Subject: Five-finger hand for our research arms

Hello,

We make equipment for robotics laboratories and sell it through dealers. Our customers study grasping and tool use, and grippers no longer do. We would like you to design a tendon-driven, five-finger right hand with its own wrist and forearm. We expect to sell 200 a year.

It has to handle objects made for people. The palm, leaving the thumb aside, should be no wider than 110 mm, and the four fingers no thicker than 20 mm. From the arm's flange to the longest fingertip we can allow 500 mm, and the forearm must stay within 100 mm across. Our arms are small, so the mass target is 1,400 g.

Researchers want seventeen joints that they can command separately, counting the wrist; any others may follow. The wrist should bend at least 50° each way. Each finger should press with 7 N at its tip and the thumb with 8 N, and a finger should go from straight to a fist in a third of a second. The hand must carry 5 kg, hanging from the fingers or lying in it. Every fingertip needs touch sensing.

The arm's adapter has four M4 screws on a 50 by 66 mm rectangle and two 3 mm dowels, at (30, 32) and (-30, -32) mm from its centre. It supplies 24 V DC, and the hand may draw 55 W at most. Data goes over CAN FD, with Mini-USB for setting up. The arm's emergency stop cuts the 24 V.

The hand works indoors, dry, at up to 30 °C. Dealers do the repairs, so they must be able to retension the drives and exchange a finger on a bench with ordinary hand tools.

Kind regards,
Product manager, laboratory robotics

The designer's answer:

**Seventeen drives, and where to put them**

I divide the seventeen joints like this: swing, knuckle and middle joint in each of four fingers, four joints in the thumb, and the wrist. Each finger's end joint follows its middle joint. Driving those four as well would add 4 x 23 = 92 g of servos and two places in each motor row, or 42 mm of forearm.

For the sixteen finger and thumb joints I take a bus servo of 20 x 34 x 23 mm: 0.8 N m at stall, 0.3 N m rated, 110 rpm, with its own driver and encoder. Sixteen fill 250 cm³. A palm 110 mm wide and 45 mm thick, with some 50 mm free between wrist and finger roots, holds 248 cm³, so they would leave no room for anything else. They go into the forearm, in two rows of eight at 21 mm pitch, back to back. This gives a forearm of 69 x 85 mm and a length of 448 mm.

**Getting 32 cords past a moving wrist**

A return spring would work against every grasp, so each joint has two opposed cords: 32 cords of 0.6 mm UHMWPE. Pulleys on the wrist axis are the obvious way across. At 1.85 mm each they need 59 mm, and there are 47 mm between the wrist's wheel and its ear. Every wrist movement would also pull on every finger.

I use unbroken tubes instead, 1.6 mm outside, with a PTFE liner. They cross the wrist axis within a few millimetres of it, so bending changes their length little, and pass in two rows through a slot that narrows to 4 mm, 11.5 mm above the axis. The slot's lips have a 14 mm radius. Below it a comb keeps the tubes in lanes.

Each opening cord's tube rests on a sprung plunger. The spring gives 3.2 N/mm and is set 4.1 mm short of its free length, so the loop has 13 N. After 2 mm of creep it still has 7 N. At 16 N the plunger meets a solid stop, so the joint holds both ways. The opening cord winds on a drum with a 30-tooth ratchet, which a dealer turns with a fingertip: 0.86 mm a click.

Tubes that stopped in the palm would leave cords crossing the swing joint. I take them on to the knuckle block, and in the thumb to the metacarpal, so swinging moves none of the cords beyond.

**Force against speed in a finger**

The links are 35.5, 29.5 and 29.5 mm long. With the finger straight, 7 N square to the tip pad acts 71 mm from the knuckle, 40 mm from the middle joint and 14 mm from the end joint. The end joint follows at 0.92, so the middle drive must give 7 x (40 + 0.92 x 14) = 0.37 N m. The knuckle needs 0.50 N m. The middle joint's cord passes it on an idler of 2.6 mm radius and supplies 0.37 x 2.6/5.7 = 0.17, which leaves 0.33 N m.

With a spool of 4.1 mm radius and a 5.7 mm pulley, the middle servo gives 0.3 x 5.7/4.1 = 0.42 N m rated. Friction in the most curved tube, about 8 rad of turning, leaves 0.42 x exp(-0.05 x 8) = 0.28. The finger therefore holds about 5.3 N for good, and 7 N only for short presses, at about half of stall.

A 3 mm spool would cure that, but a fist draws 5.7 x 1.57 + 2.6 x 1.47 = 12.8 mm of the middle joint's cord. At 110 rpm the 4.1 mm spool takes 0.27 s and a 3 mm one 0.37 s. I keep the speed, so a lasting 7 N stays open until stronger servos are in.

The swing has 5.8 mm of leverage and about 0.3 N m rated, or 3 N sideways at a tip 95 mm away. Knuckles and swings run in 3 x 8 x 3 mm ball bearings, the outer joints in 2 x 6 x 2.5 mm ones.

**The thumb**

The thumb turns in a barrel held at both ends, its axis leaning 30° outward. The knuckle axis is twisted 38° so that the pad faces the fingers. With the thumb straight, 8 N at the tip needs 8 x 60 mm = 0.48 N m at the root. I estimate 0.34 rated and 0.90 peak there, so 8 N is also for short presses.

**Lifting with the wrist**

Five kilograms in the palm act 43 mm from the wrist axis: 2.1 N m, and about 0.3 more for the hand itself. At the middle finger's knuckle, 84.5 mm out, the sum is 4.4 N m. A larger servo, 1.6 N m rated and limited by its current to 2.6, drives 20 teeth through an idler to 42. With 8% lost in the meshes this gives 3.1 N m rated and 5.0 peak. At the wheel's 12.6 mm radius the peak is 400 N, several times what a toothed belt 7 mm wide can work at, so the drive is module 0.6 gears in case-hardened 16MnCr5. The pinion runs in a bush at each end, which keeps side load off the servo. A shim of 0.1 to 0.3 mm under the bracket sets the upper mesh.

**Making two hundred a year**

Nothing but the soft pads justifies a mould. Links, palm and thumb parts are milled or turned from 7075; the forearm's frame and tapered cap are 6061. I keep pockets open to a few directions, with corner radii that a cutter can reach. Servo decks and covers are laser-cut 5052, and the covers are bent. Link shells, palm covers and the comb are sintered PA12, which allows hooked and domed shapes without tools. The pads are pressed NBR with flat backs where the mould parts, except the palm pad, whose back is curved.

The main bought parts are the servos, bearings, pins, screws, tubes, cords and 6 x 12 touch arrays. Each array has a four-wire lead of 1 mm to a board in the palm. A finger's lead lies there in a loose turn, so a fist can draw on it. One lead goes on through the wrist. The base holds the power and controller boards, with a 12 V converter for the servos.

**Assembly and repair**

Fingers are pinned together from the root outward, then screwed to the palm frame. The servo rows go between the forearm's walls; the wrist drive and cap follow. The hand is set between the cap's lugs and held by two screwed stub axles. Last come tubes, cords, tensioning and covers. A finger comes off with two M2 screws once the palm is open and its cords and lead are free. A forearm cover comes off with four screws.

**Check against the brief**

- Length: met, 448 of 500 mm. Forearm: met, 85 of 100 mm at most. Palm: met, about 97 of 110 mm. Fingers: met, 16.5 of 20 mm.
- Mass: missed. I estimate 1,600 g: forearm 1,225, bridge and palm 160, fingers 4 x 38, thumb 60. Can the buyer's arms carry that and the brakes?
- Seventeen commanded joints: met, with four more that follow. Wrist: met, 60° each way where 50° is asked.
- Fingertip 7 N and thumb 8 N: met for short presses of one digit; missed as a lasting hold, at about 5.3 N for a straight finger and 5.7 N for a straight thumb, and up to a tenth less when they are slightly bent. The supply doesn't give full force on all five at once. Lasting holds need servos rated at 0.3 x 8/(5.7 x 0.9) = 0.47 N m at the same speed, plus a margin once the tubes' friction is measured, and these weigh more: how many digits must press at once, and for how long?
- Fist in a third of a second: 0.27 s at the servo's unloaded speed; to be tested with starting and friction.
- 5 kg: met in the palm within rated torque, 2.4 of 3.1 N m. At the knuckles of a level hand it needs the wrist's peak torque, so only briefly, and beyond about 95 mm from the wrist it is missed. A handle at its middle joints, 120 mm out, takes 49 x 0.12 + 0.3 = 6.2 N m: the wrist needs about 2.5 times the gear reduction, for 7.7 N m rated at 0.4 of the speed, with teeth sized for it and the cap and bridge redrawn to make room. Hanging from four hooked fingers that share it evenly, with the handle 14 mm from their middle joints, it is 12 N x 14 mm = 0.17 N m a joint, of 0.28 rated: met, and up to about 22 mm.
- Touch at every fingertip: met, with one array in each of the five. Flange: met, four M4 threads on 50 x 66 mm and two 3 mm dowel holes at (30, 32) and (-30, -32). CAN FD and Mini-USB: not shown yet; the boards are only outlines, and their circuits and sockets have to be drawn.
- 55 W: the servos are held to 4.2 A at 12 V, or 50 W. That leaves under 5 W for conversion and logic; to be tested, and if they take more, the 4.2 A must come down.
- Indoor use at 30 °C: to be tested. At the full 4.2 A for good, with the air in the base at 45 °C, I estimate that the converter and the polarity diode would pass their 150 °C limit if only that air cooled them. They therefore sit over an island of the aluminium base, with a soft pad of 20 x 20 mm between it and the power board. Forty plated holes in the board pass their heat at about 5 K/W, and the 100 mm² of pad right under them at 0.0008/(3 x 0.0001) = 2.7 K/W. Even if all 5 W that the servos leave turn to heat there, the solder joints stay about 5 x 7.7 = 39 K above the base. How warm the base gets on the buyer's arm is to be tested, and until then the full current is for short times only. A thermal switch beside the converter cuts the 12 V at 100 °C; that it does so in time is to be tested too. The servos heat the closed forearm as well: 50 W through 0.07 m² of side, at about 10 W/(m² K), would warm it by some 70 K, and above 55 °C the controller lowers their limits. How long the rated holds last must be worked out from the servos' losses; if too short, the forearm needs vents or a fan. There are no seals.
- Bench repair with hand tools: retensioning met, with a fingertip on the ratchet: 16 N x 4.1/9.5 = 7 N at the drum's rim. Exchanging a finger also means freeing and refitting its six cords; to be tested.

One trade-off remains. The wrist gears leave 0.09 mm of play at 12.6 mm radius, or 0.4°, which is 1.3 mm at the longest fingertip.

**Five kilograms and no brakes**

There are no brakes, so after an emergency stop, or when the thermal switch opens, only friction holds the pose, and 5 kg can fall: holding the load then is missed. The wrist and both rows of spools need brakes that springs close when the 12 V goes, with a hand release for trapped fingers; they add weight and take current from the servos' 4.2 A, and their room beside the spools and in the cap is still to be checked.

The model that follows has no brakes, no greater wrist reduction, no stronger servos and no board circuits yet. Brakes, wrist reduction and circuits must be in before a hand is sold, and so must the servos, unless the buyer needs only short presses.

design.py (build123d, millimetres) builds the pieces and their assembly, and ends with product, the parts list, where each made piece names the folder of its shop programs. Its other words: bodies: what moves as one, the first standing still; joins: how the copies of a body hold; joints: a tree, each at 0 in the pose drawn; couples: gears, screws, belts and cables; cables: drawn only; order: each copy with the way it comes from, and how far; show: about six seconds of the product at work; stands: false if it is held, hung or bolted down; mounted: what a wall, door or bench holds; carries: the load of its use; yearly: how many are made in a year; spec: the ratings, loads, sizes and flows of such a product; drives: what moves each axis; tools: tool points with their payload. Part 1 of 4:

FILE: design.py
"""Tendon-driven right hand: 17 driven and 4 passive joints, with all servos in the forearm."""

from bisect import bisect
from collections import namedtuple
from functools import cache
from itertools import accumulate
from math import acos, asin, atan2, copysign, cos, degrees, exp, hypot, pi, radians, sin, tan

from build123d import *


# ---------------------------------------------------------------- sizes
BOTH = (1, -1)
PITCH = {1.6: 0.35, 2: 0.4, 2.5: 0.45, 3: 0.5, 4: 0.7}
CLEAR = {1.6: 1.8, 2: 2.4, 2.5: 2.9, 3: 3.4}
SUNK_HEAD = {1.6: 3, 2: 3.8, 2.5: 4.7, 3: 5.5}  # ISO 7046
SINK = {1.6: 3.6, 2: 4.4, 2.5: 5.5, 3: 6.3}  # their countersinks, ISO 15065
CAP_HEAD = {2: 3.8, 2.5: 4.5, 3: 5.5, 4: 7}  # ISO 4762
# UHMWPE braid; its tube, a PTFE liner in long-lay steel wires under a nylon jacket, which keeps its length when it is bent; a sensor's four-wire lead
CORD_D, TUBE_D, LEAD_D, TUBE_BEND, LEAD_BEND = 0.6, 1.6, 1, 20, 3.2
LINER_FRICTION = 0.05  # UHMWPE in PTFE
GROMMET, COMB_LEAD_X, BRIDGE_LEAD_X = (0.9, 6, 4), 19, 15.5  # slit rubber that grips a lead: bore, outside, length; its seat passes a 4-way JST SH plug
CORD_HOLE, CORD_EXIT, TUBE_SEAT, SEAT_DEPTH, KNOT_D = 1.0, 1.8, 1.65, 2.5, 2.2
BOND, LEAD_IN = 0.02, 0.3  # play for retaining compound in reamed seats; chamfer at their mouths
GRIP, GRIND = 0.03, 0.1  # of a pressed pin, bush or needle cup; stock a side on hardened seats

# Forearm
ARM_X, ARM_Y, ARM_R = 34.5, 42.5, 10
BASE_TOP, COVER_TOP, BAND_TOP = 35, 215, 218.5
COVER_T, COVER_HOLE, SEAM, STRIP_Y = 1, 4.9, 0.1, 3
COVER_SCREW_X, COVER_SCREW_Z = 19, (39.3, 211)
LEDGE_X, LEDGE_Y, LEDGE_H = 23.5, ARM_Y - COVER_T, 8.5  # the ledges that carry the covers
BASE_WALL, BASE_FLOOR, BASE_LEDGE_IN = 1.5, 1.6, 36.5
FLANGE_X, FLANGE_Y, FLANGE_DEPTH = 25, 33, 8  # arm flange: 4 x M4 on 50 x 66
FLANGE_DOWEL, FLANGE_DOWEL_AT = (3, 6), (30, 32)  # and two H7 holes on a diagonal for the adapter's dowels
WINDOW_Y, WINDOW_Z, WINDOW_W, WINDOW_H = 1.5, 17.5, 26, 9
WALL_IN, WALL_OUT, WALL_WEB, DECK_Y, DECK_T = 28.5, 33, 31.5, 23.5, 1.5  # inner frame
WALL_X, WALL_SCREW_Y, WALL_SCREW_SEAT = 30.75, 21, 31
WALL_DOWEL, WALL_DOWEL_Y, WALL_DOWEL_OUT = (2, 6), 17.6, 2.3
DECK_Z, DECK_SCREW_Z = (36, 204.5), (50, 120, 190)
BAND_WINDOW_X, BAND_WINDOW_Y = 27.3, 30.3
POST_X, POST_Y, BOARD_Z, BOARD_T, SPACER = 14, 21, 13, 1.6, 16  # board stack
HEAT_PAD = (20, 20, 0.8)  # as pressed between the power board and an island in the base
POST_THREAD, POWER_BOARD, BOARD_TONGUE, CONTROL_BOARD = 6, (52, 53), (-32, -14.5, 14.5), (35, 49)
INLET_AT, USB_AT, BUS_PIN_PITCH = (-19.5, -4.5), (-26.7, 8.4), 2.5  # sockets on the boards
BUS_SOCKETS, LINK_SOCKETS, PALM_SOCKETS = ((22.3, -16.5), (-22.3, 20), (21.5, 12.5)), ((22, -3), (9.4, -8)), ((14.6, -12.5), (3.5, -8.3))
SENSOR_SOCKETS = [(8.5, 8.5), (-0.5, 8.5), (-8.5, 2.5), (-8.5, -3.5), (8.5, 2.5)]  # index, middle, ring, little, thumb

# Servos and spools
# width, length, height; holes along and across from the output; their thread; spline: outside, root, teeth, screw; N m at stall and rated; rpm; grams
Servo = namedtuple("Servo", "w l h along across thread spline stall rated rpm grams")
SERVO = Servo(20, 34, 23, (-8, 22), 8, 2, (4.9, 4.3, 15, 2.5), 0.8, 0.3, 110, 22)
WRIST_SERVO = Servo(20, 40, 38, (-6.5, 24), 6.5, 2.5, (5.9, 5.4, 25, 3), 4.9, 1.6, 75, 70)
SERVO_NOSE, SPLINE_TOP, SERVO_THREAD = 10, 4.5, 5.5
WRIST_LIMIT = 2.6  # N m, set by the wrist servo's current: 400 N on the hardened teeth, 1150 MPa on their flanks
SERVO_X, SERVO_Z, SERVO_PITCH, SERVOS_A_ROW = -18, 46.5, 21, 8
SERVO_ZS = [SERVO_Z + k * SERVO_PITCH for k in range(SERVOS_A_ROW)]
SPOOL_R, SPOOL_D, SPOOL_FOOT, SPOOL_TOP, SPOOL_HUB, SPOOL_FLATS = 4.1, 14, 1, 10.5, 6, 4.5
SPOOL_LEVELS, SPOOL_GROOVE, SPOOL_KNOT, KNOT_FLOOR = (4, 6.4), 1, 5.2, 0.5
DRUM_FOOT, DRUM_D, DRUM_FLUTES, FLUTE_D, FLUTE_DEPTH, FLUTE_FOOT = 5.2, 19, 12, 3.2, 0.5, 7.5
RATCHET_Z, RATCHET_TIP, RATCHET_ROOT, RATCHET_TEETH = 9.6, 7.5, 8, 30
PAWL_T, PAWL_CORE, PAWL_ARM, PAWL_SPOKE, PAWL_PRELOAD = 0.8, 5.2, (6.2, 7), (305, 325), 0.2
PAWL_TURN, PAWL_ROOT_R, PAWL_STEP_R, PAWL_FORK_R = 36, 0.45, 0.6, 0.2  # the pawl stands three teeth round from the flats; its fillets
RAIL_X, RAIL_W, RAIL_H, RAIL_Z = -5.5, 5, 7.3, (38.5, 201.5)
RAIL_BOSS, RAIL_BOSS_W = 2, 5.5  # under each take-up spring
RAIL_SCREW_ZS = [z + SERVO_PITCH / 2 for z in SERVO_ZS[::2]]
TAKE_UP_D, TAKE_UP_WIRE, TAKE_UP_FITTED, TAKE_UP_FREE, TAKE_UP_GAP = 4.5, 0.6, 7.4, 11.5, 0.9  # the spring behind each opening tube, and its way to the stop
PLUNGER_BORE, PLUNGER_PLAY, PLUNGER_NOSE, PLUNGER_SHANK, PLUNGER_FLANGE, PLUNGER_SEAT = 2.6, 0.06, 7.5, 3.1, 1, 7
LANE_X, LANE_PITCH = 14, 1.8

# Tapered cap and wrist
WRIST_Z, SLOPE_Z, FLARE_Z, CAP_TOP, CAP_X, CAP_Y = 269, 224, 245, 247.5, 37.5, 26.5
CAP_SCREW_X, CAP_SCREW_Y, CAP_BORE, CAP_BORE_RIM = 13.5, 33.5, 7, 0.5
CAP_PANEL, CAP_BLEND, CAP_DOWEL, CAP_DOWEL_Y = 0.5, 1, (3, 6), 39  # the raised panel on each slope; the top's rounded edge; two dowels
CAP_ROOM_X, CAP_ROOM_Z, CAP_ROOF = 33, 237.5, 242
CAP_ROOMS = ((40.2, 224), (35.2, 231), (30.8, CAP_ROOM_Z), (27.6, CAP_ROOF))  # half width and height of each step
LUG_IN, LUG_R, LUG_TOP, LUG_FLARE = 30, 12, 6.7, 8
STOP_IN, STOP_Y, STOP_TOP, STOP_SLOT, STOP_FOOT = 24, 11, 260, (7, 253), (14, 249.5)
PIVOT_R, PIVOT_TOP, PIVOT_T, PIVOT_EDGE, PIVOT_SCREW_Y, PIVOT_SPIGOT, PIVOT_RECESS = 11.7, 5, 1, 0.3, 9.3, 1.2, 7
NEEDLE, THRUST_WASHER = (6, 10, 6), (6.1, 12, 0.3)  # drawn-cup needle bearing HK0606, for an h6 shaft; nylon washer
STUB_L, STUB_THREAD, STUB_RELIEF, STUB_CHAMFER, STUB_SOCKET, HUB_R = 12.2, (3, 5.5), (2.3, 1.2), 0.5, (2.5, 2.5), 3.5  # the stub axles; the socket takes a hexagon key
COMB_SLOT, COMB_PITCH, COMB_X, COMB_HALF, COMB_TOP, COMB_T = (1.9, 8.5, 22), 2.8, (-23.2, 23.5), 24.5, 248.2, 2
COMB_FLANGE, COMB_SCREW, COMB_WALL, COMB_RIB = (30.5, 27), (26.7, 8), 1, 6
HOOD_PLAY, HOOD_WINDOW = 0.4, (4.7, 33.6)  # the idler's hood: its gap to the teeth; its window's middle and length
HOOD_SPREAD, HOOD_MOUTH, HOOD_CHEEK = 34, 24.5, 11  # about the wrist axis: half the angle of its outside and of its mouth, and its cheek's radius
COMB_XS = [(k - 7.5) * COMB_PITCH for k in range(16)]
SLOT_SCREWS, SLOT_ENDS, SLOT_FLOOR, SLIDE_X = ((11.5, 243), (-0.5, 238.5)), ((12.2, 243.3), (-9, 235.3)), -36, (-33.5, -29.5)
MODULE, BACKLASH, WHEEL_TEETH, IDLER_TEETH, PINION_TEETH = 0.6, 0.03, 42, 35, 20
WHEEL_R, IDLER_R, PINION_R = (MODULE * n / 2 for n in (WHEEL_TEETH, IDLER_TEETH, PINION_TEETH))
IDLER_X, IDLER_W, IDLER_PIN, WRIST_SERVO_X, PINION_AT = -29.4, 6, 10, -19.5, (10, 231)
PINION_BUSH, PINION_FACE, PINION_END, JOURNAL_PLAY = (8, 10, 2.5), (3.4, 9.9), 12.7, 0.04  # lengths from the servo's face
PINION_WAY, PINION_SPAN = degrees(atan2(PINION_AT[1] - WRIST_Z, PINION_AT[0])), hypot(PINION_AT[0], PINION_AT[1] - WRIST_Z)
IDLER_SPAN = WHEEL_R + IDLER_R
IDLER_WAY = PINION_WAY - degrees(acos((IDLER_SPAN**2 + PINION_SPAN**2 - (IDLER_R + PINION_R) ** 2) / (2 * IDLER_SPAN * PINION_SPAN)))
IDLER_AT = (IDLER_SPAN * cos(radians(IDLER_WAY)), WRIST_Z + IDLER_SPAN * sin(radians(IDLER_WAY)))
BRACKET_T, BRACKET_Y, BRACKET_FOOT, BRACKET_PAD, SHIM_T = 3.2, 19.6, 2.5, (11, 5.4), 0.2
BRACKET_TOP = PINION_AT[1] + WRIST_SERVO.w / 2 + 0.5
BRACKET_SCREWS, BRACKET_DOWEL = [(-26.1, s * 16) for s in BOTH], (-26.1, -4)
SLIDE_DOWEL, SLIDE_DOWEL_Y, SLIDE_FOOT_Z = (3, 8), 8, 221.3
WHEEL_X, EAR_X, EAR_R, BOSS_H = (-29.6, -22.7), (24.2, 29.6), 8, 0.3
WHEEL_KEY, WHEEL_KEY_Z, WHEEL_KEY_L, WHEEL_KEY_R, WHEEL_SCREW_Y = (16.4, 5), 6.4, 1.9, 0.5, 5.5
STUB_X = WHEEL_KEY_L - WHEEL_X[1]  # of both stub axles' shoulders
BRIDGE_Y, BRIDGE_TOP, KEEL_Z = 10, 11.5, -0.5
BRIDGE_ROW, BRIDGE_SLOT, BRIDGE_SLOT_X, LIP_R, LIP_NOSE = 1, 4, (-19, 12), 14, 1.2
BRIDGE_XS = [-17.3 + 1.8 * k for k in range(16)]
UPSTAND_Y, UPSTAND_X, UPSTAND_TOP, UPSTAND_SCREW_Z, UPSTAND_SCREW_XS = 2.6, 13.5, 21, 16.5, (-17, -8, 1, 10)
UPSTAND_DOWEL_XS = (-12.5, 5.5)

# Palm
FRAME_FRONT, FRAME_BACK, FRAME_SEAT = 7.35, 10.65, 0.8
PALM_SEAM, SHELL_T, PANEL_STEP, PANEL_BEVEL, PLATE_T, PLATE_RIM, PLATE_BLEND, PLATE_EDGE = -6, 2.2, 0.9, (2.4, 0.55), 2.6, 4, 2.5, 0.6
# z, left, right, back
PALM_ROWS = [(275, -34, 34, 13.4), (283, -42, 37, 15.6), (292, -48, 40, 17.2), (302, -51, 42.5, 18), (313, -52, 44, 18.3),
             (324, -52, 44.5, 18), (335, -51, 44, 17), (345, -50, 43, 15.7), (355, -49, 42, 14.2)]
PALM_FACE, PALM_FACE_Z, PALM_LEAN = [(-60, -20.6), (-10, -16.2), (50, -20.6)], 310, 0.06
PALM_SCREWS, PALM_BOSS_Y = ((-32.3, 288.5), (39, 328)), -9.6
SHELL_SCREWS, PALM_SPACER = ((-27.5, 308), (14.7, 322), (-8.3, 321)), 18
PLATE_POST, PLATE_FOOT, PLATE_FOOT_SIZE = 5, (10, -16), (9, 8)
PLATE_RIBS, PLATE_RIB_H = (((-47.5, 14), (299, 300.6)), ((-31, 15), (311, 312.6)), ((-15, -13.4), (285, 333)), ((1, 2.6), (287, 334))), 2
PAD_RECESS, PAD_PROUD, PAD_GROOVES, PAD_GROOVE_Z, PAD_GROOVE_PITCH = 0.6, 0.5, 20, 292, 2.05
# Behind the frame each finger's lead lies in a loose turn: the turn's middle, the side that the lead comes down, and its corners on to its grommet
LEAD_WAYS = {"index": ((20, 332), 1, [(24, 316.5)]), "middle": ((8, 339), -1, [(2.5, 319.5)]),
             "ring": ((-13.5, 331), -1, [(-20, 311.5)]), "little": ((-33, 316.5), -1, [(-36.5, 302), (-22, 299)])}
LEAD_TURN, THUMB_GROOVE = 12, (302, 10, 20.5)  # the turn across, with the digit straight; the thumb's lies in front, at the end of a groove: z, and x from and to
PALM_BOARD, PALM_BOARD_AT, PALM_BOARD_T, PALM_BOARD_SCREW = (30, 25), (-1.5, 302.5), 1, (12.3, 9.8)

# Fingers: swing axis x, y, z; swing range; swing speed; pose (swing, knuckle, middle joint)
Finger = namedtuple("Finger", "at swing speed pose")
FINGERS = {"index": Finger((27, -1, 335.5), (-7, 14), 191, (7, 2.5, 69)),
           "middle": Finger((2.5, -1, 339.5), (-10.3, 10.3), 187, (5.8, 3, 61)),
           "ring": Finger((-19, -1, 331.5), (-12, 7.3), 241, (-4, 11, 39)),
           "little": Finger((-41, -6.5, 318.5), (-15.1, 0), 302, (-5, 3, 19))}
KNUCKLE_RANGE, MIDDLE_RANGE, END_RANGE, WRIST_RANGE = 84.3, 90, 82.5, 60
ROOT_X, ROOT_IN, ROOT_Y, ROOT_R, ROOT_FLOOR, ROOT_SCREW = 8, 7.15, 9.15, 4.5, (-13.5, -7.5), (4.2, -10.5)
ROOT_WINDOW, ROOT_RIB, SWING_PIN = (6, 5.5), (3.5, 3.85, 2.3), (3, 6)  # the tubes' way; half width, outer face and top of the rib for each pin's inner end
# Where a joint's tubes end, in the floor of its fork: the floor's thickness, how far the seats' mouths stand out of it, and the slants of the bending and the opening cord
SEAT_FLOOR, SEAT_OUT, BLOCK_SLANTS, META_SLANTS = 3, 0.5, ((22, 22), (4, 12)), ((18, 18), (2, 12))
SWING, BLOCK_X, BLOCK_R, LEG_IN, LEG_Y, SWING_ANCHOR = 14, 8.25, 8, 4, 7, (5.8, 2)
SLOT_X, TONGUE_X, TONGUE_R, LUG_X, PLAY, SHELL_GAP, SHELL_PLAY = 2, 3.5, 6.8, 4.5, 0.15, 0.1, 0.3
ANCHOR_D, TONGUE_PINS, FULLNESS, EDGE_BREAK = 1.5, ((1.8, 7.4), (-4.3, 6.3)), 4, 0.4
RIB_PITCH, RIB_W, RIB_H, RIB_PROUD, PAD_BORDER, PAD_CORNER, PAD_CAMBER, LIP_H, TIP_RIM = 1.15, 0.7, 0.4, 0.1, 0.7, 1.4, 1.1, 1.2, 1.3
KNUCKLE_FLOOR, OVERRUN = 7.2, 3  # a heel meets the floor of the fork this many degrees past straight
SHELL_SCREW, SHELL_SEAT, TIP_SEAT = (1.6, 5), 2.4, 1.8  # how far its head stands from the core
GUIDE_PIN, TRIM_Z, TRIM_TRAVEL, TRIM_WEB, TRIM_NUT = (3.4, 29.3), 19.5, 3, 0.8, (2, 3.5, 3)  # the coupling cords' guide and their sliding anchor
OPEN_FLOOR, BACK_GROOVE, LEAD_GROOVE = 14, 5.9, 1.6  # room for the middle joint's cords and for the lead
# half width and half depth at each end; radii of lug, core ear and shell ear; outer face of the ears; depth of the fork; pad seat; pad from, to; the side that the shell is screwed from
Link = namedtuple("Link", "length start end lug ear hood fork throat seat pad screwed")
FIRST = Link(35.5, (8, 7.9), (7.6, 7.4), 5, 3.8, 6.3, 6.15, 7, 5.6, (9.2, 26), 1)
MIDDLE = Link(29.5, (7.6, 7.4), (7.2, 7.1), 5, 3.8, 6.3, 6.15, 6.7, 5.6, (8, 20), 1)
THUMB_LINK = Link(33, (9.8, 9), (9.6, 8.7), 6.2, 4.6, 7.6, 8.15, 7.9, 6.8, (10.4, 22), -1)
# rows: z, half width, front, back; the pad's seat starts at y, z and leans; core: half width, end; sensor's middle along the seat
Tip = namedtuple("Tip", "rows seat lean core sensor link")
FINGER_TIP = Tip([(-1, 7.2, -5, 7.1), (5, 7.2, -5.1, 7.1), (9, 7.15, -6.3, 7.1), (13, 7.1, -6.4, 7.1), (17, 7, -5, 7.1), (21, 6.6, -2.8, 7.1),
                  (24.5, 5.8, -0.3, 7.1), (27, 4.6, 2, 7.05), (28.7, 2.9, 4, 6.9), (29.5, 0.9, 5.5, 6.6)], (-5.3, 7.6), 28, (5.1, 22.5), 9.4, MIDDLE)
THUMB_TIP = Tip([(-1, 9.6, -6.2, 8.7), (6, 9.6, -6.3, 8.7), (11, 9.6, -7.9, 8.7), (16, 9.5, -8.1, 8.7), (21, 9.3, -6.5, 8.7), (26, 8.7, -3.8, 8.6),
                 (30.5, 7.5, -0.7, 8.5), (33.8, 5.8, 2.2, 8.3), (36, 3.6, 4.7, 8), (37, 1.1, 6.5, 7.7)], (-6.5, 9.2), 26.5, (5.5, 26), 10.5, THUMB_LINK)
SENSOR, FERRULE, LEAD_GRIP = (9.6, 14.4, 0.5), (0.7, 2.8, 1.5), (0.9, 1.7, 2.5)  # the grip is a rubber sleeve: bore, outside, length
TIP_PIN, SPRING_Z, SPRING_D, SPRING_WIRE, SPRING_FITTED, SPRING_FREE = (2.4, 5.8), 9, 3, 0.5, 6.5, 8
OVER_PIN = (ANCHOR_D + CORD_D) / 2
SPRING_Y = TIP_PIN[0] + OVER_PIN
# pulleys: radius to the cord's middle, bore, hub, width of disc and groove, whole width, and the grooves' places; an idler takes two turns side by side
PULLEY_W, PULLEY_RIM, PULLEY_FACE = 1.85, 0.45, 1.87
Pulley = namedtuple("Pulley", "r bore hub disc groove width at", defaults=(PULLEY_W, (0.65,)))
KNUCKLE_PULLEY, JOINT_PULLEY = Pulley(6, 3.05, 4.4, 1.3, 0.7), Pulley(5.7, 2.05, 3.4, 1.3, 0.7)
COUPLING_PULLEY, END_PULLEY = JOINT_PULLEY._replace(r=4.3), JOINT_PULLEY._replace(r=4.7, disc=2.7, width=2 * PULLEY_W, at=(0.65, 2.05))
KNUCKLE_IDLER, JOINT_IDLER = (Pulley(2.6, bore, None, PULLEY_W, 1.25, at=(PULLEY_W / 2,)) for bore in (3.05, 2.05))
LANE, SECOND_LANE = (PULLEY_FACE - at for at in END_PULLEY.at)
IDLER_LANE, TIP_LEAD_X = PULLEY_W / 2 - PULLEY_FACE, -1.4
COUPLING = END_RANGE / MIDDLE_RANGE
# flanged bearings: bore, outside, width, flange, flange's thickness
Bearing = namedtuple("Bearing", "bore d w flange lip")
MF62, MF83, MF84 = Bearing(2, 6, 2.5, 7.2, 0.6), Bearing(3, 8, 3, 9.2, 0.6), Bearing(4, 8, 3, 9.2, 0.6)
KNUCKLE_CAP_D, KNUCKLE_CAP_T, KNUCKLE_RECESS = 14, 0.6, 7
KNUCKLE_SPIGOT = round(BLOCK_X - TONGUE_X - PLAY - MF83.w - KNUCKLE_CAP_T, 2)

# Thumb
THUMB_AT, THUMB_LEAN, THUMB_TWIST = (32.3, -15, 299.5), 30, -38
THUMB_POSE = {"root": -22, "swing": -15, "knuckle": 57, "end joint": 22}
THUMB_RANGE = {"root": (-65, 25), "swing": (-45, 30.8), "knuckle": (0, 91.9), "end joint": (0, 85.4)}
THUMB_SPEED = {"root": 406, "swing": 316, "knuckle": 438, "end joint": 407}
BARREL_R, BARREL_X, BARREL_GROOVE_X, BARREL_GROOVE_W, BARREL_CORD_R = 10, 14, 11, 1.2, 6.6
BARREL_WINDOW, BARREL_FLOOR, BARREL_SEAT = (18, 5.2), 4, (6, 2.2)  # length and far edge; floor; x and y of the swing's tubes in it
BARREL_WAY, BARREL_FLARE = (8.8, 1.4), (9, 6)  # the other tubes' way through the floor: length and far edge; radius and height of its flared side
BARREL_KNOTS, BARREL_KNOT_D, ROOT_STOP = (100, 170), 2.4, (8.6, -26)  # angles of the root cords' knots; radius and angle of the stop pin
THUMB_SWING, THUMB_TONGUE_R, THUMB_CHEEK = 13, 7.5, (3, 6)
META_L, META_R, META_EAR, META_ROUND, META_THROAT, META_FLOOR = 22, 10, 8.8, 4, 7.6, 8.5
META_POCKET, META_ANCHOR, META_LEAD, SWING_PULLEY_PIN = (14, -5.2, 3.6), (5.3, 9.9), (-0.2, -5.3, 2.5), (3, 8)  # length and edges; pins; x, y and size of the lead's hole
CARRIER_X, CARRIER_BOSS, CARRIER_BOSS_R, CARRIER_EYE, CARRIER_LEG = (14.4, 18.8), (8.3, 5), 4, 6.5, (-6.5, -1.4)
CARRIER_BACK, CARRIER_SCREW_Y, CARRIER_SCREW_XS = THUMB_AT[1] - FRAME_FRONT, -4.5, (-3, 4, 11)
CARRIER_BLOCK = ((9.2, 16.8), (-15.5, -10.7), (-9.2, -2.6))  # one at each end stops a root tube
CARRIER_SEATS, CARRIER_SEAT_L = ((-BARREL_GROOVE_X, -3.8, 55), (BARREL_GROOVE_X, -BARREL_CORD_R, 0)), 4.8  # x and z of the cord's exit, and its slant

X, Y, Z = Vector(1, 0, 0), Vector(0, 1, 0), Vector(0, 0, 1)
UP = (Align.CENTER, Align.CENTER, Align.MIN)
CUT, KEEP = Mode.SUBTRACT, Mode.INTERSECT


# ---------------------------------------------------------------- features
def side(x):
    """Sketch plane square to x, with y and z as its coordinates."""
    return Plane.YZ.offset(x)


def front(y):
    """Sketch plane square to y, with x and z as its coordinates; it looks toward -y."""
    return Plane.XZ.offset(-y)


def level(z):
    return Plane.XY.offset(z)


def polar(r, angle):
    return r * cos(radians(angle)), r * sin(radians(angle))


def slab(xs, ys, zs, mode=Mode.ADD):
    """A box between two values on each axis."""
    with Locations([tuple(sum(pair) / 2 for pair in (xs, ys, zs))]):
        Box(*(abs(a - b) for a, b in (xs, ys, zs)), mode=mode)


def rods(points, way, d, length, mode=Mode.ADD):
    with Locations([Plane(p, z_dir=way).location for p in points]):
        Cylinder(d / 2, length, align=UP, mode=mode)


def holes(points, way, d, depth):
    rods(points, way, d, depth, CUT)


def tapped(points, way, d, depth):
    """Blind threads, with the tap drill running on below them."""
    holes(points, way, d, depth)
    holes(points, way, d - PITCH[d], depth + 2.5 * PITCH[d])


def countersunk(points, way, d, depth):
    holes(points, way, CLEAR[d], depth)
    lead_in(points, way, CLEAR[d], (SINK[d] - CLEAR[d]) / 2)


def tube_seats(points, way, depth, seat=SEAT_DEPTH):
    """A counterbore that stops a tube's wires; its liner runs on through the hole beyond and is flared there, so the cord touches no metal."""
    holes(points, way, TUBE_SEAT, seat)
    holes(points, way, CORD_HOLE, depth)


def aimed_seats(pulley, slants, floor):
    """Mouth and direction of the four tube seats under a joint, whose axis is x: a pair for its pulley, and a pair for its idler.
    Each lies in the plane of its groove and on the tangent to it. The first of a pair runs up the pad side."""
    below = floor + SEAT_FLOOR + SEAT_OUT
    return [[(Vector(x, s * (below * u - r) / c, -below), Vector(0, -s * u, c)) for s, slant in zip(BOTH, pair) for c, u in [polar(1, slant)]]
            for x, r, pair in zip((LANE, IDLER_LANE), (pulley.r, JOINT_IDLER.r), slants)]


def moved_seats(frame, seats):
    return [((frame * Pos(mouth)).position, (frame * Pos(way)).position - frame.position) for mouth, way in seats]


def lead_in(points, way, d, width=LEAD_IN):
    with Locations([Plane(p, z_dir=way).location for p in points]):
        Cone(d / 2 + width, d / 2, width, align=UP, mode=CUT)


def reamed(points, way, d, depth):
    """The bonded seat of a pin or bearing."""
    holes(points, way, d + BOND, depth)
    lead_in(points, way, d + BOND)


def dowel_holes(points, way, d, depth):
    holes(points, way, d + BOND, depth)


def bearing_seats(centre, way, half, bearing, sunk=0):
    """One bore through both cheeks, with a recess for the flange in each outer face."""
    for s in BOTH:
        face = [Vector(centre) + way * s * half]
        holes(face, way * -s, bearing.flange + 0.2, bearing.lip + sunk)
        reamed([face[0] - way * s * (bearing.lip + sunk)], way * -s, bearing.d, half - bearing.lip - sunk)


def cross_holes(points, d, half=12):
    holes([(-half, y, z) for y, z in points], X, d, 2 * half)


def corners(sketch, near, reach=0.3):
    return [v for v in sketch.vertices() if any(hypot(v.X - x, v.Y - y) < reach for x, y in near)]


def rounded_outline(z, x0, x1, y0, y1, n_front, n_back, mid=None):
    """A full, rounded outline at height z: n is 2 for an ellipse and 6 for nearly a rectangle."""
    mid = (y0 + y1) / 2 if mid is None else mid
    fine = []
    for k in range(721):
        c, s = polar(1, k / 2 - 90)
        n, reach = (n_back, y1 - mid) if s > 0 else (n_front, mid - y0)
        fine.append(Vector((x0 + x1) / 2 + (x1 - x0) / 2 * copysign(abs(c) ** (2 / n), c), mid + reach * copysign(abs(s) ** (2 / n), s), z))
    run = [0, *accumulate((b - a).length for a, b in zip(fine, fine[1:]))]
    spots = [(bisect(run, s := run[-1] * k / 28) - 1, s) for k in range(28)]
    points = [fine[i] + (fine[i + 1] - fine[i]) * ((s - run[i]) / (run[i + 1] - run[i])) for i, s in spots]
    return Wire([Edge.make_spline(points, periodic=True, parameters=list(range(29)))])


def spline_outline(servo):
    outside, root, teeth, _ = servo.spline
    return [polar((root if k % 2 else outside) / 2, 180 * k / teeth) for k in range(2 * teeth)]


def gear_outline(teeth, plane):
    """Involute teeth of 20 degrees, the first of them on the plane's x axis."""
    pitch_r, step = MODULE * teeth / 2, 360 / teeth
    base, root, tip = pitch_r * cos(radians(20)), pitch_r - 1.25 * MODULE, pitch_r + MODULE
    involute = lambda r: degrees(tan(a := acos(min(base / r, 1))) - a)
    half = lambda r: step / 4 - degrees(BACKLASH / 2 / pitch_r) + involute(pitch_r) - involute(r)
    flank = (max(base, root), pitch_r, tip)
    with BuildSketch(plane, mode=Mode.PRIVATE) as outline:
        with BuildLine():
            for middle in (k * step for k in range(teeth)):
                for s in BOTH:
                    ThreePointArc(*(polar(r, middle + s * half(r)) for r in flank))
                    if base > root:
                        Line(polar(root, middle + s * half(base)), polar(base, middle + s * half(base)))
                Line(polar(tip, middle - half(tip)), polar(tip, middle + half(tip)))
                Line(polar(root, middle + half(root)), polar(root, middle + step - half(root)))
        make_face()
    return outline.sketch


def quad(x, y):
    return [(sx * x, sy * y) for sx in BOTH for sy in BOTH]


# ---------------------------------------------------------------- forearm
def wall_dowels(z):
    return [(x, y, z) for x, y in quad(WALL_X, WALL_DOWEL_Y)]


def cap_dowels():
    return [(s * CAP_SCREW_X, s * CAP_DOWEL_Y, BAND_TOP) for s in BOTH]


def make_base_cap():
    with BuildPart() as part:
        with BuildSketch():
            RectangleRounded(2 * ARM_X, 2 * ARM_Y, ARM_R)
        extrude(amount=BASE_TOP)
        for floor in (BOARD_Z - 2, BASE_FLOOR):
            with BuildSketch(level(floor)):
                RectangleRounded(2 * (ARM_X - BASE_WALL), 2 * (ARM_Y - BASE_WALL), ARM_R - BASE_WALL)
                with Locations(quad(WALL_X + 2, WALL_SCREW_Y - 0.9)):
                    RectangleRounded(11.4, 9.2, 3.7, mode=CUT)
                with Locations(quad(COVER_SCREW_X, BASE_LEDGE_IN + 5)):
                    Rectangle(2 * (LEDGE_X - COVER_SCREW_X), 10, mode=CUT)
                if floor == BASE_FLOOR:
                    with Locations(quad(FLANGE_X + 6, FLANGE_Y + 6)):
                        RectangleRounded(20, 20, 4, mode=CUT)
                offset(amount=-4.2)
                offset(amount=4.2)
            extrude(amount=BASE_TOP, mode=CUT)
        for x, y in quad(1, 1):
            slab((x * (2 * COVER_SCREW_X - LEDGE_X), x * LEDGE_X), (y * BASE_LEDGE_IN, y * LEDGE_Y), (BASE_TOP, BASE_TOP + LEDGE_H))
        rods([(x, y, BASE_FLOOR) for x, y in quad(POST_X, POST_Y)], Z, 5.5, BOARD_Z - BASE_FLOOR)
        slab(*((-size / 2, size / 2) for size in HEAT_PAD[:2]), (BASE_FLOOR, BOARD_Z - HEAT_PAD[2]))  # takes the power board's heat
        with BuildSketch(side(-ARM_X)):
            with Locations((WINDOW_Y, WINDOW_Z)):
                RectangleRounded(WINDOW_W, WINDOW_H, 1.6)
        extrude(amount=BASE_WALL + 2, mode=CUT)
        tapped([(x, y, BOARD_Z) for x, y in quad(POST_X, POST_Y)], -Z, 2.5, POST_THREAD)
        tapped([(x, y, 0) for x, y in quad(FLANGE_X, FLANGE_Y)], Z, 4, FLANGE_DEPTH)
        holes([(s * FLANGE_DOWEL_AT[0], s * FLANGE_DOWEL_AT[1], 0) for s in BOTH], Z, *FLANGE_DOWEL)
        dowel_holes(wall_dowels(BASE_TOP), -Z, WALL_DOWEL[0], WALL_DOWEL_OUT + 0.3)
        holes([(x, y, 0) for x, y in quad(WALL_X, WALL_SCREW_Y)], Z, CAP_HEAD[2.5] + 0.5, WALL_SCREW_SEAT)
        holes([(x, y, 0) for x, y in quad(WALL_X, WALL_SCREW_Y)], Z, CLEAR[2.5], BASE_TOP)
        for s in BOTH:
            holes([(x * COVER_SCREW_X, s * LEDGE_Y, COVER_SCREW_Z[0]) for x in BOTH], Y * -s, 3, LEDGE_Y - BASE_LEDGE_IN)
            lead_in([(x * COVER_SCREW_X, s * LEDGE_Y, COVER_SCREW_Z[0]) for x in BOTH], Y * -s, 3, 0.7)
    return part.part


def make_side_wall():
    """Its centre strip shows between the two covers."""
    length, middle = COVER_TOP - BASE_TOP, (COVER_TOP + BASE_TOP) / 2
    with BuildPart() as part:
        with BuildSketch(side(WALL_IN)):
            with Locations((0, middle)):
                Rectangle(2 * DECK_Y, length)
                with GridLocations(2 * STRIP_Y + 16, 56, 2, 3):
                    RectangleRounded(16, 53, 4.2, mode=CUT)
        extrude(amount=WALL_OUT - WALL_IN)
        with BuildSketch(side(WALL_IN)):  # the middle bar is thinned behind the strip
            with Locations([(0, middle + 56 * k) for k in (-1, 0, 1)]):
                Rectangle(4 * STRIP_Y, 44)
        extrude(amount=WALL_WEB - WALL_IN, mode=CUT)
        slab((WALL_OUT, ARM_X), (-STRIP_Y, STRIP_Y), (BASE_TOP, COVER_TOP))
        for z, way in ((BASE_TOP, Z), (COVER_TOP, -Z)):
            tapped([(WALL_X, s * WALL_SCREW_Y, z) for s in BOTH], way, 2.5, 5.2)
            dowel_holes(wall_dowels(z)[:2], way, WALL_DOWEL[0], WALL_DOWEL[1] - WALL_DOWEL_OUT)
        for s in BOTH:
            holes([(WALL_X, s * DECK_Y, z) for z in DECK_SCREW_Z], Y * -s, 2, 4.6)
    return part.part


def make_servo_deck():
    """Carries a row of servos by their output faces"""
    with BuildPart() as part:
        with BuildSketch():
            with Locations((0, sum(DECK_Z) / 2)):
                RectangleRounded(2 * (ARM_X - COVER_T - SEAM), DECK_Z[1] - DECK_Z[0], 1)
                with Locations((18, 0)), GridLocations(0, 54, 1, 3):
                    RectangleRounded(18, 48, 3, mode=CUT)
            with Locations([(SERVO_X, z) for z in SERVO_ZS]):
                Circle(SPOOL_D / 2 + 0.5, mode=CUT)
        extrude(amount=DECK_T)
        countersunk([(x, y, DECK_T) for x, y in servo_screws() + deck_screws()], -Z, 2, DECK_T)
        countersunk(rail_screws(), Z, 2, DECK_T)
    return part.part


def servo_screws():
    return [(SERVO_X + along, z - s * SERVO.across) for z in SERVO_ZS for along, s in zip(SERVO.along, BOTH)]


def deck_screws():
    return [(s * WALL_X, z) for s in BOTH for z in DECK_SCREW_Z]


def rail_screws():
    return [(RAIL_X, z, 0) for z in RAIL_SCREW_ZS]


def rail_seats():
    return [(RAIL_X + RAIL_W / 2 + boss, z + s * SPOOL_R, h) for z in SERVO_ZS for s, h, boss in zip(BOTH, SPOOL_LEVELS, (0, RAIL_BOSS))]


def make_tube_rail():
    """In line with the spools' grooves it takes the thrust of sixteen tubes: the bending ones in seats, the opening ones through plungers, whose guides the bosses lengthen"""
    with BuildPart() as part:
        slab((RAIL_X - RAIL_W / 2, RAIL_X + RAIL_W / 2), RAIL_Z, (DECK_T, DECK_T + RAIL_H))
        for x, y, _ in rail_seats()[1::2]:
            slab((x - RAIL_BOSS, x), (y - RAIL_BOSS_W / 2, y + RAIL_BOSS_W / 2), (DECK_T, DECK_T + RAIL_H))
        tube_seats(rail_seats()[::2], -X, RAIL_W)
        holes(rail_seats()[1::2], -X, PLUNGER_BORE, RAIL_W + RAIL_BOSS)
        lead_in(rail_seats()[1::2], -X, PLUNGER_BORE, 0.1)
        holes(rail_screws(), Z, 2, DECK_T + RAIL_H)
    return part.part


def make_tube_plunger():
    """The seat of an opening tube. Its nose slides in a boss of the rail, whose face is z = 0, and stays in it when the spring is slack;
    under a greater pull than the spring's its shank stops there"""
    with BuildPart() as part:
        rods([(0, 0, TAKE_UP_GAP)], -Z, PLUNGER_BORE - PLUNGER_PLAY, PLUNGER_NOSE)
        rods([(0, 0, TAKE_UP_GAP)], Z, PLUNGER_SHANK, TAKE_UP_FITTED - TAKE_UP_GAP)
        rods([(0, 0, TAKE_UP_FITTED)], Z, TAKE_UP_D, PLUNGER_FLANGE)
        tube_seats([(0, 0, TAKE_UP_FITTED + PLUNGER_FLANGE)], -Z, TAKE_UP_FITTED + PLUNGER_FLANGE + PLUNGER_NOSE, PLUNGER_SEAT)
    return part.part


def make_take_up_spring():
    """Keeps a loop of two cords taut. 3.2 N a millimetre: 13 N as set, 16 N at the stop, and still 7 N after 2 mm of stretch or creep"""
    with BuildPart() as part:
        Cylinder(TAKE_UP_D / 2, TAKE_UP_FITTED, align=UP)
        Hole(TAKE_UP_D / 2 - TAKE_UP_WIRE)
    return part.part


def make_top_plate():
    with BuildPart() as part:
        with BuildSketch(level(COVER_TOP)):
            RectangleRounded(2 * ARM_X, 2 * ARM_Y, ARM_R)
            with BuildSketch(mode=CUT) as window:
                Rectangle(2 * BAND_WINDOW_X, 2 * BAND_WINDOW_Y)
                with Locations((WRIST_SERVO_X, 0)):
                    Rectangle(10, 2 * BRACKET_Y, align=(Align.MAX, Align.CENTER), mode=CUT)
                fillet(window.vertices(), 2.1)
        extrude(amount=BAND_TOP - COVER_TOP)
        for s in BOTH:
            for x in BOTH:
                slab((x * (CAP_SCREW_X - 3.5), x * LEDGE_X), (s * BAND_WINDOW_Y, s * LEDGE_Y), (COVER_TOP - LEDGE_H, COVER_TOP))
            tapped([(x * COVER_SCREW_X, s * LEDGE_Y, COVER_SCREW_Z[1]) for x in BOTH], Y * -s, 3, 6.2)
            lead_in([(x * COVER_SCREW_X, s * LEDGE_Y, COVER_SCREW_Z[1]) for x in BOTH], Y * -s, 3, 0.7)
        holes([(x, y, BAND_TOP) for x, y in quad(CAP_SCREW_X, CAP_SCREW_Y)], -Z, 3, BAND_TOP - COVER_TOP + LEDGE_H)
        holes([(x, y, BAND_TOP) for x, y in BRACKET_SCREWS], -Z, 2.5, BAND_TOP - COVER_TOP)
        countersunk([(x, y, BAND_TOP) for x, y in quad(WALL_X, WALL_SCREW_Y)], -Z, 2.5, BAND_TOP - COVER_TOP)
        dowel_holes(wall_dowels(COVER_TOP), Z, WALL_DOWEL[0], WALL_DOWEL_OUT + 0.3)
        dowel_holes(cap_dowels(), -Z, CAP_DOWEL[0], CAP_DOWEL[1] / 2)
        dowel_holes([(*BRACKET_DOWEL, BAND_TOP)], -Z, CAP_DOWEL[0], CAP_DOWEL[1] / 2)
    return part.part


def make_forearm_cover():
    with BuildPart() as part:
        with BuildSketch(level(BASE_TOP + SEAM)):
            RectangleRounded(2 * ARM_X, 2 * ARM_Y, ARM_R)
            RectangleRounded(2 * (ARM_X - COVER_T), 2 * (ARM_Y - COVER_T), ARM_R - COVER_T, mode=CUT)
            with Locations((0, -STRIP_Y - 2 * SEAM)):
                Rectangle(2 * ARM_X, 2 * ARM_Y, align=(Align.CENTER, Align.MIN), mode=CUT)
        extrude(amount=COVER_TOP - BASE_TOP - 2 * SEAM)
        holes(cover_screws(), Y, COVER_HOLE, COVER_T)  # wide, to leave a land under the countersink
        lead_in(cover_screws(), Y, COVER_HOLE, (SINK[3] - COVER_HOLE) / 2)
    return part.part


def cover_screws():
    return [(s * COVER_SCREW_X, -ARM_Y, z) for s in BOTH for z in COVER_SCREW_Z]


def cord_groove(z):
    with BuildSketch(Plane.XZ) as groove:
        with Locations((SPOOL_R - CORD_D / 2, z)):
            Rectangle(DRUM_D / 2, SPOOL_GROOVE, align=(Align.MIN, Align.CENTER))
    return groove.sketch


def make_spool():
    """Sits on the servo's spline and winds the bending cord"""
    with BuildPart() as part:
        rods([(0, 0, SPOOL_FOOT)], Z, SPOOL_D, DRUM_FOOT - SPOOL_FOOT)
        revolve(cord_groove(SPOOL_LEVELS[0]), Axis.Z, mode=CUT)
        rods([(0, 0, DRUM_FOOT)], Z, SPOOL_HUB - 0.05, SPOOL_TOP - DRUM_FOOT)
        for s in BOTH:
            slab((-SPOOL_HUB, SPOOL_HUB), (s * SPOOL_FLATS / 2, s * SPOOL_HUB), (RATCHET_Z, SPOOL_TOP), CUT)
        with BuildSketch(level(SPOOL_FOOT)):
            Polygon(*spline_outline(SERVO), align=None)
        extrude(amount=SPLINE_TOP - SPOOL_FOOT, mode=CUT)
        holes([(0, 0, SPOOL_FOOT)], Z, CLEAR[2.5], SPOOL_TOP)
        holes([(-SPOOL_KNOT, 0, SPOOL_FOOT)], Z, CORD_HOLE, SPOOL_LEVELS[0] - SPOOL_FOOT)
        holes([(-SPOOL_KNOT, 0, SPOOL_FOOT)], Z, KNOT_D, SPOOL_LEVELS[0] - SPOOL_GROOVE / 2 - KNOT_FLOOR - SPOOL_FOOT)  # the knot lies sunk in it
    return part.part


def ratchet_outline():
    return [polar(r, 360 * k / RATCHET_TEETH) for k in range(RATCHET_TEETH) for r in (RATCHET_TIP, RATCHET_ROOT)]


def make_tension_drum():
    """Winds the opening cord; a fingertip in its flutes turns it on the spool's hub, one way only, 0.9 mm of cord a click"""
    with BuildPart() as part:
        rods([(0, 0, DRUM_FOOT)], Z, SPOOL_D, SPOOL_LEVELS[1] - DRUM_FOOT)
        rods([(0, 0, SPOOL_LEVELS[1])], Z, DRUM_D, SPOOL_TOP - SPOOL_LEVELS[1])
        with BuildSketch(level(FLUTE_FOOT)):
            with PolarLocations((DRUM_D + FLUTE_D) / 2 - FLUTE_DEPTH, DRUM_FLUTES):
                Circle(FLUTE_D / 2)
        extrude(amount=SPOOL_TOP, mode=CUT)
        revolve(cord_groove(SPOOL_LEVELS[1]), Axis.Z, mode=CUT)
        with BuildSketch(level(RATCHET_Z)):
            Polygon(*ratchet_outline(), align=None)
        extrude(amount=SPOOL_TOP, mode=CUT)
        holes([(0, 0, DRUM_FOOT)], Z, SPOOL_HUB, SPOOL_TOP)
        holes([(-SPOOL_KNOT, 0, SPOOL_LEVELS[1])], Z, CORD_HOLE, SPOOL_TOP)
        holes([(-SPOOL_KNOT, 0, SPOOL_LEVELS[1] + SPOOL_GROOVE / 2 + KNOT_FLOOR)], Z, KNOT_D, SPOOL_TOP)  # the knot lies under the pawl spring
    return part.part


def make_pawl_spring():
    """A pawl on a long springy arm, keyed to the spool's flats. Tightening pulls on the arm and draws it inward, off the teeth.
    The cord's pull seats the pawl's heel on a step of the core, square to its thrust, which takes the load off the arm. Drawn free: the tip presses on the ratchet"""
    inner, outer = PAWL_ARM
    near, far = PAWL_SPOKE
    at = lambda r, angle: polar(r, angle + PAWL_TURN)
    fork, foot = at(inner, 19), PAWL_CORE - 0.25
    heel, tip = (at(PAWL_CORE, 39.5), at(4.4, 36.5)), (at(outer, 0), at(RATCHET_ROOT + PAWL_PRELOAD, 0.2), at(7.8, 9), at(outer, 22))
    notch = (at(3.5, 37), at(5.4, 43.5), at(RATCHET_ROOT, 15), at(5.6, -15))
    with BuildPart() as part:
        with BuildSketch(level(RATCHET_Z)) as plan:
            Circle(PAWL_CORE)
            Polygon(*notch, align=None, mode=CUT)
            with BuildLine():
                Polyline(fork, *heel, *tip)
                ThreePointArc(tip[-1], at(outer, 180), at(outer, far))
                Polyline(at(outer, far), at(foot, far), at(foot, near), at(inner, near))
                ThreePointArc(at(inner, near), at(inner, 180), fork)
            make_face()
            fillet(corners(plan, [at(inner, near), at(PAWL_CORE, near), at(PAWL_CORE, far)]), PAWL_ROOT_R)
            fillet(corners(plan, notch[:1]), PAWL_STEP_R)
            fillet(corners(plan, [fork]), PAWL_FORK_R)
            with BuildSketch(mode=CUT):
                Circle(SPOOL_HUB / 2 + 0.05)
                Rectangle(2 * SPOOL_HUB, SPOOL_FLATS + 0.1, mode=KEEP)
        extrude(amount=PAWL_T)
    return part.part

def make_power_board():
    x0, y0, y1 = BOARD_TONGUE
    with BuildPart() as part:
        with BuildSketch() as plan:
            Rectangle(*POWER_BOARD)
            with Locations((x0, y0)):
                Rectangle(-x0, y1 - y0, align=(Align.MIN, Align.MIN))
            fillet(plan.vertices(), 1)
        extrude(amount=BOARD_T)
        holes([(x, y, 0) for x, y in quad(POST_X, POST_Y)], Z, 2.7, BOARD_T)
    return part.part


def make_controller_board():
    with BuildPart() as part:
        with BuildSketch():
            RectangleRounded(*CONTROL_BOARD, 1)
        extrude(amount=BOARD_T)
        holes([(x, y, 0) for x, y in quad(POST_X, POST_Y)], Z, 2.7, BOARD_T)
    return part.part


# ---------------------------------------------------------------- wrist
def make_tapered_cap():
    """The cap with both wrist lugs and the stop block."""
    flare_y = ARM_Y - (ARM_Y - CAP_Y) * (FLARE_Z - SLOPE_Z) / (CAP_TOP - SLOPE_Z)
    (y0, z0), (y1, z1) = SLOT_ENDS
    with BuildPart() as part:
        rows = ((BAND_TOP, ARM_X, ARM_Y), (SLOPE_Z, ARM_X, ARM_Y), (FLARE_Z, CAP_X, flare_y), (CAP_TOP, CAP_X, CAP_Y))
        for z, x, y in rows:
            with BuildSketch(level(z)):
                RectangleRounded(2 * x, 2 * y, ARM_R)
        loft(ruled=True)
        fillet(part.edges().group_by(Axis.Z)[-1], CAP_BLEND)
        run = Vector(0, ARM_Y - CAP_Y, CAP_TOP - SLOPE_Z)
        slope, top = Plane((0, -ARM_Y, SLOPE_Z), x_dir=X, z_dir=X.cross(run)), run.length - CAP_BLEND
        with BuildSketch(slope):  # a raised panel with bevelled sides lies between the rounded corners
            Polygon((ARM_R - ARM_X, 0), (ARM_X - ARM_R, 0), (CAP_X - ARM_R - 0.5, top), (0.5 + ARM_R - CAP_X, top), align=None)
        panel = extrude(amount=CAP_PANEL, taper=45, mode=Mode.PRIVATE) & Box(2 * CAP_X, 2 * ARM_Y, CAP_TOP, align=UP, mode=Mode.PRIVATE)
        add([panel, panel.rotate(Axis.Z, 180)])
        with BuildSketch(side(-CAP_X)):
            with BuildLine():
                Polyline((0, FLARE_Z), (LUG_R + LUG_FLARE, FLARE_Z), (LUG_R + LUG_FLARE, CAP_TOP))
                RadiusArc((LUG_R + LUG_FLARE, CAP_TOP), (LUG_R, CAP_TOP + LUG_FLARE), LUG_FLARE)
                Line((LUG_R, CAP_TOP + LUG_FLARE), (LUG_R, WRIST_Z))
                crown = RadiusArc((LUG_R, WRIST_Z), ((LUG_R**2 - LUG_TOP**2) ** 0.5, WRIST_Z + LUG_TOP), -LUG_R)
                Polyline(crown @ 1, (0, WRIST_Z + LUG_TOP), (0, FLARE_Z))
            make_face()
            mirror(about=Plane.YZ)
        lugs = extrude(amount=2 * CAP_X, mode=Mode.PRIVATE)
        for stop, top in ((0, WRIST_Z + LUG_TOP), (STOP_Y, STOP_TOP), STOP_FOOT):
            with BuildSketch(level(FLARE_Z)) as plan:
                RectangleRounded(2 * CAP_X, 2 * CAP_Y, ARM_R)
                Rectangle(2 * LUG_IN, 2 * CAP_Y, mode=CUT)
                if stop:
                    with Locations((STOP_IN, 0)):
                        Rectangle(LUG_IN - STOP_IN, 2 * stop, align=(Align.MIN, Align.CENTER))
                    fillet(corners(plan, [(LUG_IN, s * stop) for s in BOTH]), 3.1)
            add(lugs & extrude(amount=top - FLARE_Z, mode=Mode.PRIVATE))
        with BuildSketch(level(STOP_SLOT[1])):
            with Locations((LUG_IN - 0.2, 0)):
                SlotOverall(2 * STOP_SLOT[0], STOP_SLOT[0], align=(Align.MAX, Align.CENTER))
        extrude(amount=STOP_TOP - CAP_TOP, mode=CUT)
        # the room for the wrist servo, the gears and the tubes
        for y, z in CAP_ROOMS:
            with BuildSketch(level(BAND_TOP)):
                RectangleRounded(2 * CAP_ROOM_X, 2 * y, ARM_R - 2)
                with Locations(quad(CAP_SCREW_X, CAP_SCREW_Y + 5)):
                    SlotCenterToCenter(10, CAP_BORE + 3, rotation=90, mode=CUT)
                offset(amount=-4.2)
                offset(amount=4.2)
            extrude(amount=z - BAND_TOP, mode=CUT)
        for y, length, top in ((3.3, 35.6, CAP_TOP - 0.9), (IDLER_AT[0], 17.8, IDLER_AT[1] + 5.1)):  # for the idler's slide
            with BuildSketch(level(BAND_TOP)):
                with Locations((SLIDE_X[0], y)):
                    RectangleRounded(9.6, length, 3.2, align=(Align.MIN, Align.CENTER))
            extrude(amount=top - BAND_TOP, mode=CUT)
        with BuildSketch(level(CAP_ROOF)):  # the comb's window, and its hood's beside it
            with Locations((sum(COMB_X) / 2, 0)):
                RectangleRounded(COMB_X[1] - COMB_X[0] + 0.2, 2 * COMB_HALF + 0.2, 3.2)
            with Locations((-LUG_IN, HOOD_WINDOW[0])):
                RectangleRounded(14, HOOD_WINDOW[1], 3.2, align=(Align.MIN, Align.CENTER))
        extrude(amount=CAP_TOP - CAP_ROOF, mode=CUT)
        tapped([(COMB_SCREW[0], s * COMB_SCREW[1], CAP_ROOF) for s in BOTH], Z, 2.5, 5)
        holes([(x, y, SLOPE_Z) for x, y in quad(CAP_SCREW_X, CAP_SCREW_Y)], Z, CAP_BORE, CAP_TOP - SLOPE_Z)
        chamfer([e for e in part.edges(Select.LAST) if e.geom_type == GeomType.ELLIPSE], CAP_BORE_RIM)
        dowel_holes(cap_dowels(), Z, CAP_DOWEL[0], CAP_DOWEL[1] / 2 + 0.3)
        holes([(x, y, SLOPE_Z) for x, y in quad(CAP_SCREW_X, CAP_SCREW_Y)], -Z, CLEAR[3], SLOPE_Z - BAND_TOP)
        # the slot for the two screws that tie the idler's slide to the cap
        for width, x in ((CAP_HEAD[4] + 0.4, SLOT_FLOOR), (4.3, SLIDE_X[0])):
            with BuildSketch(side(-CAP_X)):
                SlotCenterPoint(((y0 + y1) / 2, (z0 + z1) / 2), (y0, z0), width)
            extrude(amount=x + CAP_X, mode=CUT)
        for s in BOTH:
            holes([(s * CAP_X, 0, WRIST_Z)], X * -s, NEEDLE[1], CAP_X - LUG_IN)
            lead_in([(s * CAP_X, 0, WRIST_Z)], X * -s, NEEDLE[1])
            tapped([(s * CAP_X, y * PIVOT_SCREW_Y, WRIST_Z) for y in BOTH], X * -s, 2, 4.8)
    return part.part


def make_pivot_cap():
    """Its spigot centres it in the bearing's bore, which it shuts."""
    with BuildPart() as part:
        with BuildSketch():
            Circle(PIVOT_R)
            with Locations((0, PIVOT_TOP + 1)):
                Rectangle(2 * PIVOT_R, PIVOT_R, align=(Align.CENTER, Align.MIN), mode=CUT)
        extrude(amount=PIVOT_T)
        chamfer(part.edges().group_by(Axis.Z)[-1], PIVOT_EDGE)
        rods([(0, 0, 0)], -Z, NEEDLE[1] - 0.1, PIVOT_SPIGOT)
        holes([(0, 0, 0)], -Z, PIVOT_RECESS, PIVOT_SPIGOT)
        holes([(s * PIVOT_SCREW_Y, 0, 0) for s in BOTH], Z, CLEAR[2], PIVOT_T)
    return part.part


def make_stub_axle():
    """Runs in a lug's needle bearing. It slides into the wheel or the bridge's ear, which bear its load, and screws into the bridge up to its shoulder"""
    (d, length), (flats, depth) = STUB_THREAD, STUB_SOCKET
    with BuildPart() as part:
        Cylinder(NEEDLE[0] / 2, STUB_L, align=UP)
        chamfer(part.edges().filter_by(GeomType.CIRCLE), STUB_CHAMFER)
        rods([(0, 0, 0)], -Z, *STUB_RELIEF)
        rods([(0, 0, -STUB_RELIEF[1])], -Z, d, length - STUB_RELIEF[1])
        chamfer(part.edges().sort_by(Axis.Z)[0], LEAD_IN)
        with BuildSketch(level(STUB_L)):
            RegularPolygon(flats / 2, 6, major_radius=False)
        extrude(amount=-depth, mode=CUT)
        holes([(0, 0, STUB_L)], -Z, flats, depth + 1)  # room for the broach's chips
    return part.part


def about_mesh(spread, reach):
    """A wedge from the wrist axis toward the idler."""
    ends = [polar(reach, IDLER_WAY + s * spread) for s in (-1, 1)]
    return Polygon((0, WRIST_Z), *((y, WRIST_Z + z) for y, z in ends), align=None, mode=Mode.PRIVATE)


def make_cord_comb():
    """Its slots keep the 32 tubes in their lanes, and let them swing clear of every edge as the wrist bends."""
    foot, (x0, x1), (width, inner, outer) = CAP_ROOF - COMB_T, COMB_X, COMB_SLOT
    under, cheek_x = COMB_TOP - COMB_T + 0.5, WHEEL_X[1] + 0.3
    with BuildPart() as part:
        with BuildSketch(level(CAP_ROOF)):
            with Locations((sum(COMB_X) / 2, 0)):
                RectangleRounded(x1 - x0, 2 * COMB_HALF, 3.2)
        extrude(amount=COMB_TOP - CAP_ROOF)
        with BuildSketch(level(foot)):
            with Locations((x0, 0)):
                RectangleRounded(COMB_FLANGE[0] - x0, 2 * COMB_FLANGE[1], 6, align=(Align.MIN, Align.CENTER))
            with Locations((WRIST_SERVO_X, 0)):
                Rectangle(10, 2 * (COMB_HALF - COMB_WALL), align=(Align.MAX, Align.CENTER), mode=CUT)
        extrude(amount=COMB_T)
        with BuildSketch(level(foot)):
            with Locations((sum(COMB_X) / 2, 0)):
                RectangleRounded(x1 - x0 - 2 * COMB_WALL, 2 * (COMB_HALF - COMB_WALL), 2.2)
        extrude(amount=COMB_TOP - CAP_ROOF, mode=CUT)
        slab((x0, WRIST_SERVO_X), (-COMB_RIB, COMB_RIB), (BRACKET_TOP + 0.3, COMB_TOP))  # it comes to rest on the servo's bracket
        # a hood shuts in the idler and its mesh, and meets the wheel square, so that nothing is drawn in
        with BuildSketch(level(under), mode=Mode.PRIVATE) as plan:
            with Locations((0.2 - LUG_IN, HOOD_WINDOW[0])):
                RectangleRounded(14, HOOD_WINDOW[1] - 0.4, 3, align=(Align.MIN, Align.CENTER))
        room = extrude(plan.sketch, WRIST_Z - under, mode=Mode.PRIVATE)
        with BuildSketch(side(-LUG_IN), mode=Mode.PRIVATE) as hood:
            add(about_mesh(HOOD_SPREAD, 2 * IDLER_SPAN))
            with Locations((0, WRIST_Z)):
                Circle(WHEEL_R + MODULE + HOOD_PLAY, mode=CUT)
            with Locations((0, COMB_TOP)):
                Rectangle(2 * COMB_HALF, COMB_T, align=(Align.CENTER, Align.MAX))
        add(extrude(hood.sketch, LUG_IN + x0 + COMB_WALL, X, mode=Mode.PRIVATE) & room)
        with BuildSketch(side(cheek_x)):
            add(about_mesh(HOOD_SPREAD, IDLER_SPAN))
            with Locations((0, WRIST_Z)):
                Circle(WHEEL_R + MODULE + HOOD_PLAY + COMB_WALL, mode=KEEP)
                Circle(HOOD_CHEEK, mode=CUT)
        extrude(amount=COMB_WALL, dir=X)
        with BuildSketch(side(x0)):
            with Locations(IDLER_AT):
                Circle(IDLER_R + MODULE + HOOD_PLAY)
            add(about_mesh(HOOD_MOUTH, IDLER_SPAN - 3))
        extrude(amount=-LUG_IN, mode=CUT)
        with BuildSketch(level(COMB_TOP)):
            with Locations([(x, s * (inner + outer) / 2) for x in COMB_XS for s in BOTH]):
                SlotOverall(outer - inner, width, rotation=90)
        extrude(amount=-COMB_T, mode=CUT)
        holes([(COMB_SCREW[0], s * COMB_SCREW[1], foot) for s in BOTH], Z, CLEAR[2.5], COMB_T)
        holes([(COMB_LEAD_X, 0, COMB_TOP)], -Z, GROMMET[1], COMB_T)
    return part.part


def wrist_servo_screws():
    return [(WRIST_SERVO_X - BRACKET_T, PINION_AT[0] - along, PINION_AT[1] + s * WRIST_SERVO.across) for along in WRIST_SERVO.along for s in BOTH]


def slide_dowels():
    return [(SLIDE_X[1], s * SLIDE_DOWEL_Y, SLIDE_FOOT_Z) for s in BOTH]
